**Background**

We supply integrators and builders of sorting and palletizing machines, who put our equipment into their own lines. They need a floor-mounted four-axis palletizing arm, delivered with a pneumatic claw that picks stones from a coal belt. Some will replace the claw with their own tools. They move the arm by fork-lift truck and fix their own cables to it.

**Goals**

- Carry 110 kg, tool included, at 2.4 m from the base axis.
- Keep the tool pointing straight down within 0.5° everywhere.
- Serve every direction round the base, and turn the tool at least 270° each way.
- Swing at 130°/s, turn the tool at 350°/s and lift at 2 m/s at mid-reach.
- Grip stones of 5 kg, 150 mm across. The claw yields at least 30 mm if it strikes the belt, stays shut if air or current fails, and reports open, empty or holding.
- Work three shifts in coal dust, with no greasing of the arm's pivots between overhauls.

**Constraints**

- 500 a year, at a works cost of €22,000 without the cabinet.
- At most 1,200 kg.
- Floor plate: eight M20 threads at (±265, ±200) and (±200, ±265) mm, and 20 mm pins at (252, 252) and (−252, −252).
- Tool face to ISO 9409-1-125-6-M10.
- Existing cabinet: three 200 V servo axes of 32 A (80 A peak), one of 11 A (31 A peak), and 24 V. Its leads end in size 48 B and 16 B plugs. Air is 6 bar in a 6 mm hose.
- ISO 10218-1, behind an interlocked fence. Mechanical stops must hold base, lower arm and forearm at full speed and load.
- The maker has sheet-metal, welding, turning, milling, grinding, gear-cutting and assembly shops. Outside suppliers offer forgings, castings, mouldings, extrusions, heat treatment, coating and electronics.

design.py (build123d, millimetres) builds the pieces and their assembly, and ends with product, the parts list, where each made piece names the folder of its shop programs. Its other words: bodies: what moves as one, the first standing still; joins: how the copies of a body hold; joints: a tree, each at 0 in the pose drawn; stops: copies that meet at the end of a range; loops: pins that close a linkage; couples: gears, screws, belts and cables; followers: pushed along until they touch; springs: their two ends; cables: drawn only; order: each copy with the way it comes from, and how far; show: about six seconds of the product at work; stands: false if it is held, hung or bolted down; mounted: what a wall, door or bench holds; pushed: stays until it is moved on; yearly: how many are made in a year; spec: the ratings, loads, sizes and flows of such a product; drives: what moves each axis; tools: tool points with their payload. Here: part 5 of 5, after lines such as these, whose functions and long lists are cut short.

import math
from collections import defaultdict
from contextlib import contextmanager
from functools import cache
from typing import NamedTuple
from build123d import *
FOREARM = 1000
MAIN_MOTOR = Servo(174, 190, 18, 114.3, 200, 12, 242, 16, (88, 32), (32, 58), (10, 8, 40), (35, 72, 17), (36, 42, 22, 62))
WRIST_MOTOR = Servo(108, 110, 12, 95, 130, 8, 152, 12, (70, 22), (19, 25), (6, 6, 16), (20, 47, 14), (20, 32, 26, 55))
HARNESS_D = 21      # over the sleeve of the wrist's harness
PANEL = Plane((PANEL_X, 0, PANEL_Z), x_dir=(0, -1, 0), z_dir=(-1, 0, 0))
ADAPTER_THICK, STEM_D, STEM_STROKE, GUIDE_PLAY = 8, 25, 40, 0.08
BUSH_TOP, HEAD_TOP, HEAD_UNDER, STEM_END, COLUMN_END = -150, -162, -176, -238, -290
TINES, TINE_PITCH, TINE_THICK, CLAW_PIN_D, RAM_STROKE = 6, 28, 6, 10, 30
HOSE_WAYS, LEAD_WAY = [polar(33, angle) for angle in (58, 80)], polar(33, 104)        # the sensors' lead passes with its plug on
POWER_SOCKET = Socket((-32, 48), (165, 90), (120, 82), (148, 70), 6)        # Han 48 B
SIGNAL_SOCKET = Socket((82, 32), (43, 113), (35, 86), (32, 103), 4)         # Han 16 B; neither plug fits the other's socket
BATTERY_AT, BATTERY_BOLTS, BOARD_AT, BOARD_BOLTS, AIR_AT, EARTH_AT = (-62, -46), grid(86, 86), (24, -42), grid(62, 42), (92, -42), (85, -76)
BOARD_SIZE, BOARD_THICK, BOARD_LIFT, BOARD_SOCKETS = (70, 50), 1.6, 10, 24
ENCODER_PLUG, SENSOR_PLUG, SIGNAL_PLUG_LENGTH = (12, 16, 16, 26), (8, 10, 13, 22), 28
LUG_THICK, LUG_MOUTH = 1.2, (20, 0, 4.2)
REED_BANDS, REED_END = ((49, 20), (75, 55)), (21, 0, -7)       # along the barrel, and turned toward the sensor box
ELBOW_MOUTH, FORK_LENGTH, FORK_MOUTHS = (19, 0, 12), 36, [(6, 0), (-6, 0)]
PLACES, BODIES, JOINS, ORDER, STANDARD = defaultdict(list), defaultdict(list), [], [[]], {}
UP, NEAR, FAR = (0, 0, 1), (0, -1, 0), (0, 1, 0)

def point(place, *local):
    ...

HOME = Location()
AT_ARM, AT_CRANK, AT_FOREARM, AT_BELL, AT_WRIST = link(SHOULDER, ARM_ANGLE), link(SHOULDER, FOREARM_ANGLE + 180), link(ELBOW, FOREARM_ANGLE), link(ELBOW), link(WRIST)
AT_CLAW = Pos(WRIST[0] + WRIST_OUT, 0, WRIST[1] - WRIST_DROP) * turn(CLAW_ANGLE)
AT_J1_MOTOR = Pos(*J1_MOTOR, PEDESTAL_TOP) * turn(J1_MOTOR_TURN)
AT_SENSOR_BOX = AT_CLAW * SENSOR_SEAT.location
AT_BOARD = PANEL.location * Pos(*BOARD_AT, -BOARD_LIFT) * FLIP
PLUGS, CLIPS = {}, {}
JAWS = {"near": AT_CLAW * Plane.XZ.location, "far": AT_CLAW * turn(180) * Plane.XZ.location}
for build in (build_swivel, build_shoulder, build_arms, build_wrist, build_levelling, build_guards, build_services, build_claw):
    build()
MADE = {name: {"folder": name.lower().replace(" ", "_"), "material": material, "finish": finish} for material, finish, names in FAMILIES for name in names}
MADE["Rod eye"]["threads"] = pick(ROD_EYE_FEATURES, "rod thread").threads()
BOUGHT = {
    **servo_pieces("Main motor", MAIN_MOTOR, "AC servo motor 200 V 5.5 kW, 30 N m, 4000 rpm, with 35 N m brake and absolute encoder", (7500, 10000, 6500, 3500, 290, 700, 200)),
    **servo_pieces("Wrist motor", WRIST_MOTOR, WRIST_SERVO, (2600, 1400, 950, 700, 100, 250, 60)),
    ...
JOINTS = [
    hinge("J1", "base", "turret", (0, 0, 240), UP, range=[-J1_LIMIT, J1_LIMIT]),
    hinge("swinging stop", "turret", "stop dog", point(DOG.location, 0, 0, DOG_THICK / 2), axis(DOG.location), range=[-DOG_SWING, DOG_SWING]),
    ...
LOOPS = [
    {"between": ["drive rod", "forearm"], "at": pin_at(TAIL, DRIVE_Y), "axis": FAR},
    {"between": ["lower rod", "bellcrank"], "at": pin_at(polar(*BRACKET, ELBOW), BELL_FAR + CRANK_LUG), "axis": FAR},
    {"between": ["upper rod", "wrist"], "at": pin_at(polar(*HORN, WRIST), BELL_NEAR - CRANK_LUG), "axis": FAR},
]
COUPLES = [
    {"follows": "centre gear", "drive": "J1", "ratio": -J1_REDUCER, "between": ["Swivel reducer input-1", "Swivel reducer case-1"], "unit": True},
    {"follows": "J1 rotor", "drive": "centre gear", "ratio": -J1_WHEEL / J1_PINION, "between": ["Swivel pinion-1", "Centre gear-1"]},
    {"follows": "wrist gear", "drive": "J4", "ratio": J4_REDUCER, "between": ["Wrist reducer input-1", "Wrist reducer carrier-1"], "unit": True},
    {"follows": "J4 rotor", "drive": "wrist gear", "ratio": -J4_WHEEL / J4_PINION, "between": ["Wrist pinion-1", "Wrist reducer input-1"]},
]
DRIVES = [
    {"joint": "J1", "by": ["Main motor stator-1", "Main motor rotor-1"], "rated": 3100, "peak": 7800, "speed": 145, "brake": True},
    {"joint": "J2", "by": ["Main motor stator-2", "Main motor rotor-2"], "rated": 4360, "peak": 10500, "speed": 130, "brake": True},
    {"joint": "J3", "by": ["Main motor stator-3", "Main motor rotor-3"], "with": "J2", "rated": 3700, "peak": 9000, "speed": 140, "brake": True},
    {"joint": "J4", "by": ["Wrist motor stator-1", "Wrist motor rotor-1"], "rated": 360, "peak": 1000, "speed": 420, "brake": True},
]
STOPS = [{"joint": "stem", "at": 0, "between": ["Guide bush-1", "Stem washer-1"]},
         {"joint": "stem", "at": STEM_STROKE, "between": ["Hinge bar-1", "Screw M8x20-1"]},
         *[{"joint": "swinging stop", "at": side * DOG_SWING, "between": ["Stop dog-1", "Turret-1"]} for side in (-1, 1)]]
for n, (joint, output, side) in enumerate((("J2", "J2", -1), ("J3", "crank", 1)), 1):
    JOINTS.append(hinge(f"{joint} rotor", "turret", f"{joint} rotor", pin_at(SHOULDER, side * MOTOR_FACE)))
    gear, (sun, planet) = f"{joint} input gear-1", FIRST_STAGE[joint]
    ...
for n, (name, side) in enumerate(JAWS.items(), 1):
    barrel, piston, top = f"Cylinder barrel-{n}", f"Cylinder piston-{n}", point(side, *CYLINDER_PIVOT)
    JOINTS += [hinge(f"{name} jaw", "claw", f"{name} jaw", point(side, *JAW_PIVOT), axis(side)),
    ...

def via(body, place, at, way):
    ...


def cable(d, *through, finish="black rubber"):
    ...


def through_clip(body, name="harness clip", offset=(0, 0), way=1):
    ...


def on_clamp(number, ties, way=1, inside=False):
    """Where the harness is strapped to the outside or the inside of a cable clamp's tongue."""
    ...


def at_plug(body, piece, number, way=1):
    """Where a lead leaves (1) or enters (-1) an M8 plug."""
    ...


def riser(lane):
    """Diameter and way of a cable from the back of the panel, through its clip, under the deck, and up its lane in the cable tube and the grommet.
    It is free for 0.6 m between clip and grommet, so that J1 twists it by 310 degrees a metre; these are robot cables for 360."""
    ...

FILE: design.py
def into_plug(body, joint, kind):
    _, _, rise, tail = ((WRIST_MOTOR if joint == "J4" else MAIN_MOTOR).plug, ENCODER_PLUG)[kind]
    return via(body, PLUGS[joint][kind], (tail, 0, rise), (-1, 0, 0))


# The middle line of the wrist's harness, which is sleeved from the turret to the wrist and held on both sides of each bow.
# The cable ties that strap it to the three clamps aren't drawn
HARNESS = [
    via("turret", HOME, (72, 0, 450), (1, 0, -0.1)), via("turret", HOME, (232, 0, 386), (1, 0, 0)), *through_clip("turret"),
    # a bow between the two hubs, which pays out as J2 leans forward
    via("turret", HOME, (379, 3, 591), (0.15, -0.35, 1)), via("turret", HOME, (324, -37, 690), (-1, -0.25, 0.45)),
    *through_clip("lower arm"), via("lower arm", AT_ARM, (110, 165, 52), (1, -0.1, 0)), *through_clip("lower arm", "window clip", way=-1),
    via("lower arm", AT_ARM, (415, 62, 64), (1, -0.45, 0.12)), via("lower arm", AT_ARM, (555, 20, 80), (1, 0, 0)), *on_clamp(0, (-1, 1), way=-1),
    # a bow in the fork, which pays out as the elbow opens
    via("lower arm", AT_ARM, (839, 62, 3), (0.2, 0.2, -1)), via("lower arm", AT_ARM, (825, 8, -100), (-0.3, -1, -0.35)),
    via("lower arm", AT_ARM, (823, -87, -70), (0.45, -0.85, 1)), via("forearm", AT_FOREARM, (134, 3, -1), (0.45, 1, 0.05)),
    *on_clamp(1, (1,)), via("forearm", AT_FOREARM, (320, 66, 0), (1, 0.15, 0)), *on_clamp(2, (-1, 1), inside=True),
    via("forearm", AT_FOREARM, (570, 62, -10), (1, 0.1, -0.15)), via("forearm", AT_FOREARM, (660, 47, -58), (1, -0.6, -0.85)),
    via("forearm", AT_FOREARM, (740, 10, -125), (1, -0.1, -0.6)), *through_clip("forearm", way=-1),
    # across the axis of the wrist pivot, outside its far cap, so that it bends evenly both ways and has no length to pay out
    via("forearm", AT_FOREARM, (FOREARM, 8, -150), (1, -0.4, 0)), *through_clip("wrist"), via("wrist", AT_WRIST, (240, -103, -152), (1, 0.45, 0))]
IN_THE_ARM = HARNESS.index(*on_clamp(0, (-1,), way=-1))


def up_the_arms(across, above):
    """One of the four strands of the harness."""
    return [[body, [round(v, 4) for v in Vector(at) + Vector(FAR) * across + Vector(way).cross(Vector(FAR)) * above], way] for body, at, way in HARNESS]


def wrist_loop(lane):
    """The loop over the wrist that takes up the twist of J4."""
    return [via("wrist", AT_WRIST, (x - 6 * abs(lane), y, z + 9 * lane), way) for x, y, z, way in (
        (398, 52, -46, (1, 0.9, 0)), (458, 135, -46, (0, 1, 0)), (375, 194, -32, (-1, 0, 0.1)), (258, 95, -18, (-0.4, -1, 0.05)))]


def through_j4(at, way_out):
    """Down the reducer's tube, where it twists on the axis, and out through the claw's adapter."""
    down = (0, 0, -1)
    return [via("wrist", AT_CLAW, (*at, 150), down), via("flange", AT_CLAW, (*at, 66), down), *[via("flange", AT_CLAW, (*way_out, z), down) for z in (8, -ADAPTER_THICK)]]


HOSE = "white plastic"
CABLES = [
    cable(*riser(7), via("turret", HOME, (44, -66, 460), (1, -1, -0.1)), via("turret", HOME, (51, -159, 438), (-0.7, -1, 0)),
          via("turret", AT_J1_MOTOR, (108, -65, -10), (-0.1, -1, 0.7)), via("turret", AT_J1_MOTOR, (64, -113, 24), (-1, -0.3, 0.4)), into_plug("turret", "J1", 0)),
    cable(*riser(6), via("turret", HOME, (4, -60, 431), (0.9, -1, 0)), via("turret", HOME, (26, -165, 424), (-0.2, -1, 0.15)),
          via("turret", AT_J1_MOTOR, (103, -73, -22), (0, -1, 0.8)), via("turret", AT_J1_MOTOR, (42, -115, 22), (-1, -0.2, 0.6)),
          via("turret", AT_J1_MOTOR, (-32, -112, 150), (-0.2, 0, 1)), via("turret", AT_J1_MOTOR, (-57, -96, 252), (0, 0.7, 1)), into_plug("turret", "J1", 1)),
    cable(*riser(5), *up_the_arms(0, -4.2), via("wrist", AT_WRIST, (388, -42, -80), (0.6, -0.1, 1)), via("wrist", AT_WRIST, (408, -115, 10), (0, -1, 0.6)),
          via("wrist", AT_WRIST, (345, -170, 68), (-1, 0, 0.5)), via("wrist", AT_WRIST, (290, -118, 90), (-0.6, 1, 0.2)), into_plug("wrist", "J4", 0)),
    cable(*riser(0), *up_the_arms(0, 5.7), via("wrist", AT_WRIST, (345, -24, -140), (1, 0.9, 0.5)), via("wrist", AT_WRIST, (378, 24, -30), (-0.3, 0, 1)),
          via("wrist", AT_WRIST, (290, 36, 22), (-1, 0.1, 0.5)), into_plug("wrist", "J4", 1)),
    cable(HARNESS_D, *HARNESS[1:IN_THE_ARM + 1], finish="#c8502c rubber"),      # silicone sleeve round the shoulder
    cable(HARNESS_D, *HARNESS[IN_THE_ARM:]),                                    # braided sleeve from there on
    cable(*riser(4), *up_the_arms(-5.9, 1.7), at_plug("wrist", "Signal plug", 1, -1)),
    cable(3, at_plug("wrist", "Sensor plug", 0), via("wrist", AT_WRIST, (352, -45, -104), (0.2, 1, 0)), at_plug("wrist", "Sensor plug", 1, -1)),
    cable(*riser(1), *up_the_arms(5.9, 1.7), via("wrist", AT_WRIST, (350, -80, -142), (1, -0.05, 0.45)), via("wrist", AT_WRIST, (413, -128, -76), (-0.45, -1, 0.4)),
          via("wrist", AT_WRIST, (380, -146, -59), (-1, 0.2, 0.4)), via("wrist", PLACES["Non-return elbow"][0], ELBOW_MOUTH, (-1, 0, 0)), finish=HOSE),
    cable(4, via("base", PANEL.location * Pos(*BATTERY_AT), (37.5, 4, -45), (1, 0, 0)), via("base", AT_BOARD, (-BOARD_SOCKETS, 0, BOARD_THICK), (0, 0, -1))),
    cable(4, via("base", AT_BOARD, (BOARD_SOCKETS, 0, BOARD_THICK), UP), via("base", PANEL.location, (65, -21, -42), (0.8, 1, 0)),
          via("base", PANEL.location * Pos(*SIGNAL_SOCKET.at), (0, -32, -16), UP)),
    cable(7, via("base", PLACES["Earth lug"][0], LUG_MOUTH, (1, 0, 0)), via("base", PANEL.location, (33, -68, -40), (-0.3, 0.4, -1)),
          via("base", PANEL.location, (18, -22, -70), (-0.2, 1, 0)), via("base", PANEL.location * Pos(*POWER_SOCKET.at), (44, -24, -16), UP), finish="#9ab52a plastic"),
]
for joint, side, power, signal in (("J2", -1, 9, 8), ("J3", 1, 2, 3)):
    CABLES += [cable(*riser(power), via("turret", HOME, (84, side * 46, 470), (1, side * 0.6, 0.15)), via("turret", HOME, (176, side * 180, 488), (0, side, 0)),
                     via("turret", HOME, (176, side * 260, 494), (0, side, 0.3)), via("turret", HOME, (175, side * 405, 574), (0.1, side, 0.6)), into_plug("turret", joint, 0)),
               cable(*riser(signal), via("turret", HOME, (72, side * 58, 478), (1, side * 0.6, 0.3)), via("turret", HOME, (160, side * 180, 490), (0, side, 0)),
                     via("turret", HOME, (160, side * 260, 496), (0, side, 0.3)), via("turret", HOME, (162, side * 410, 586), (0.2, side, 0.6)),
                     via("turret", HOME, (222, side * 500, 635), (1, side * 0.8, 0.7)), into_plug("turret", joint, 1))]

for lane, fork in enumerate(PLACES["Hose fork"]):         # closing and opening air
    CABLES.append(cable(6, via("wrist", PLACES["Air elbow"][lane], ELBOW_MOUTH, (1, 0, 0)), *wrist_loop(lane), *through_j4((4 - 8 * lane, 3), HOSE_WAYS[lane]),
                        via("flange", fork, (0, 0, 0), (0, 0, -1)), via("flange", fork, (0, 0, -14), (0, 0, -1)), finish=HOSE))
    for name, side, first, mouth in zip(JAWS, (1, -1), (2, 4), FORK_MOUTHS):
        CABLES.append(cable(6, via("flange", fork, (*mouth, 14 - FORK_LENGTH), (0, 0, -1)), via("flange", fork, (*mouth, -FORK_LENGTH), (0, 0, -1)),
                            via("claw", AT_CLAW, (side * 22 + 14 - 14 * lane, 94 + 9 * lane, -150), (side * 0.5, 0, -1)),
                            via("claw", AT_CLAW, (side * 70, 78 + 8 * lane, -205 - 45 * lane), (side, -0.6, -0.5)),
                            via(f"{name} cylinder", PLACES["Air elbow"][first + lane], ELBOW_MOUTH, (-1, 0, 0)), finish=HOSE))
# The sensors' lead is free for 1.15 m from plug to plug, so that J4 twists it by 315 degrees a metre.
CABLES.append(cable(5, at_plug("wrist", "Signal plug", 0), via("wrist", AT_WRIST, (300, -2, -138), (0.6, 1, 0.1)), *wrist_loop(-1), *through_j4((0, -5), LEAD_WAY),
                    via("flange", AT_CLAW, (-32, 52, -80), (-0.4, 0.3, -1)), via("claw", AT_SENSOR_BOX, (68, -6, 66), (-1, 0.2, 0)),
                    at_plug("claw", "Signal plug", 2, -1), finish="light grey plastic"))
for k, switch in enumerate(PLACES["Reed switch"]):
    (name, side), lower = (("near", 1), ("far", -1))[k // 2], k % 2
    bow = [via("claw", AT_CLAW, (42 + 10 * lower, 48, -214 - 26 * lower), (0.7, -1, -0.2))] if side > 0 else []
    CABLES.append(cable(3, at_plug("claw", "Sensor plug", 2 + k // 2 + 2 * lower), *bow, via(f"{name} cylinder", switch, REED_END, UP)))


def grip(travel):
    return {"near ram": travel, "far ram": travel}


product = {
    "name": "Four-axis palletizing arm with a rock claw",
    "yearly": 500,
    "pieces": {**MADE, **BOUGHT, **STANDARD},
    "bodies": dict(BODIES),
    "joins": JOINS,
    "joints": JOINTS,
    "loops": LOOPS,
    "couples": COUPLES,
    "stops": STOPS,
    "followers": [{"joint": "swinging stop", "between": ["Stop dog-1", "Base-1"], "pushed": True}],
    "drives": DRIVES,
    "springs": [{"copy": "Stem spring-1", "from": ["flange", point(AT_CLAW, 0, 0, -ADAPTER_THICK)], "to": ["claw", point(AT_CLAW, 0, 0, BUSH_TOP)]}],
    # The rating is the arm's, at its flange. The claw is for stones of 5 kg (150 across), which pull on a jaw with 80 N at full speed and reach.
    "tools": [{"on": "Tool flange-1", "at": point(AT_CLAW, 0, 0, 0), "payload_kg": 110}],
    "cables": CABLES,
    "order": ORDER[0],
    "show": [
        {"move": {"J2": 48, "J3": -16, "J4": 75}, "seconds": 1.4},
        {"move": {**grip(RAM_STROKE), "stem": 25}, "seconds": 0.5},
        {"move": {"J2": 30, "J3": -36, "stem": 0}, "seconds": 0.8},
        {"move": {"J1": 70, "J2": 20, "J3": 12, "J4": -60}, "seconds": 1.4},
        {"move": grip(0), "seconds": 0.5},
        {"move": {"J1": 0, "J2": 0, "J3": 0, "J4": 0}, "seconds": 1.4},
    ],
    "stands": False,
    "mounted": ["Base-1"],
    "spec": {"grams": 1_115_000,
             "flows": [{"of": "air", "bar": 6, "in": point(elbow * Pos(-2, 0), *ELBOW_MOUTH), "out": point(PLACES["Cylinder barrel"][0], 12, -along, 0), "bore": 2}
                       for elbow, along in zip(PLACES["Air elbow"][2:], (42, 70))]},
}
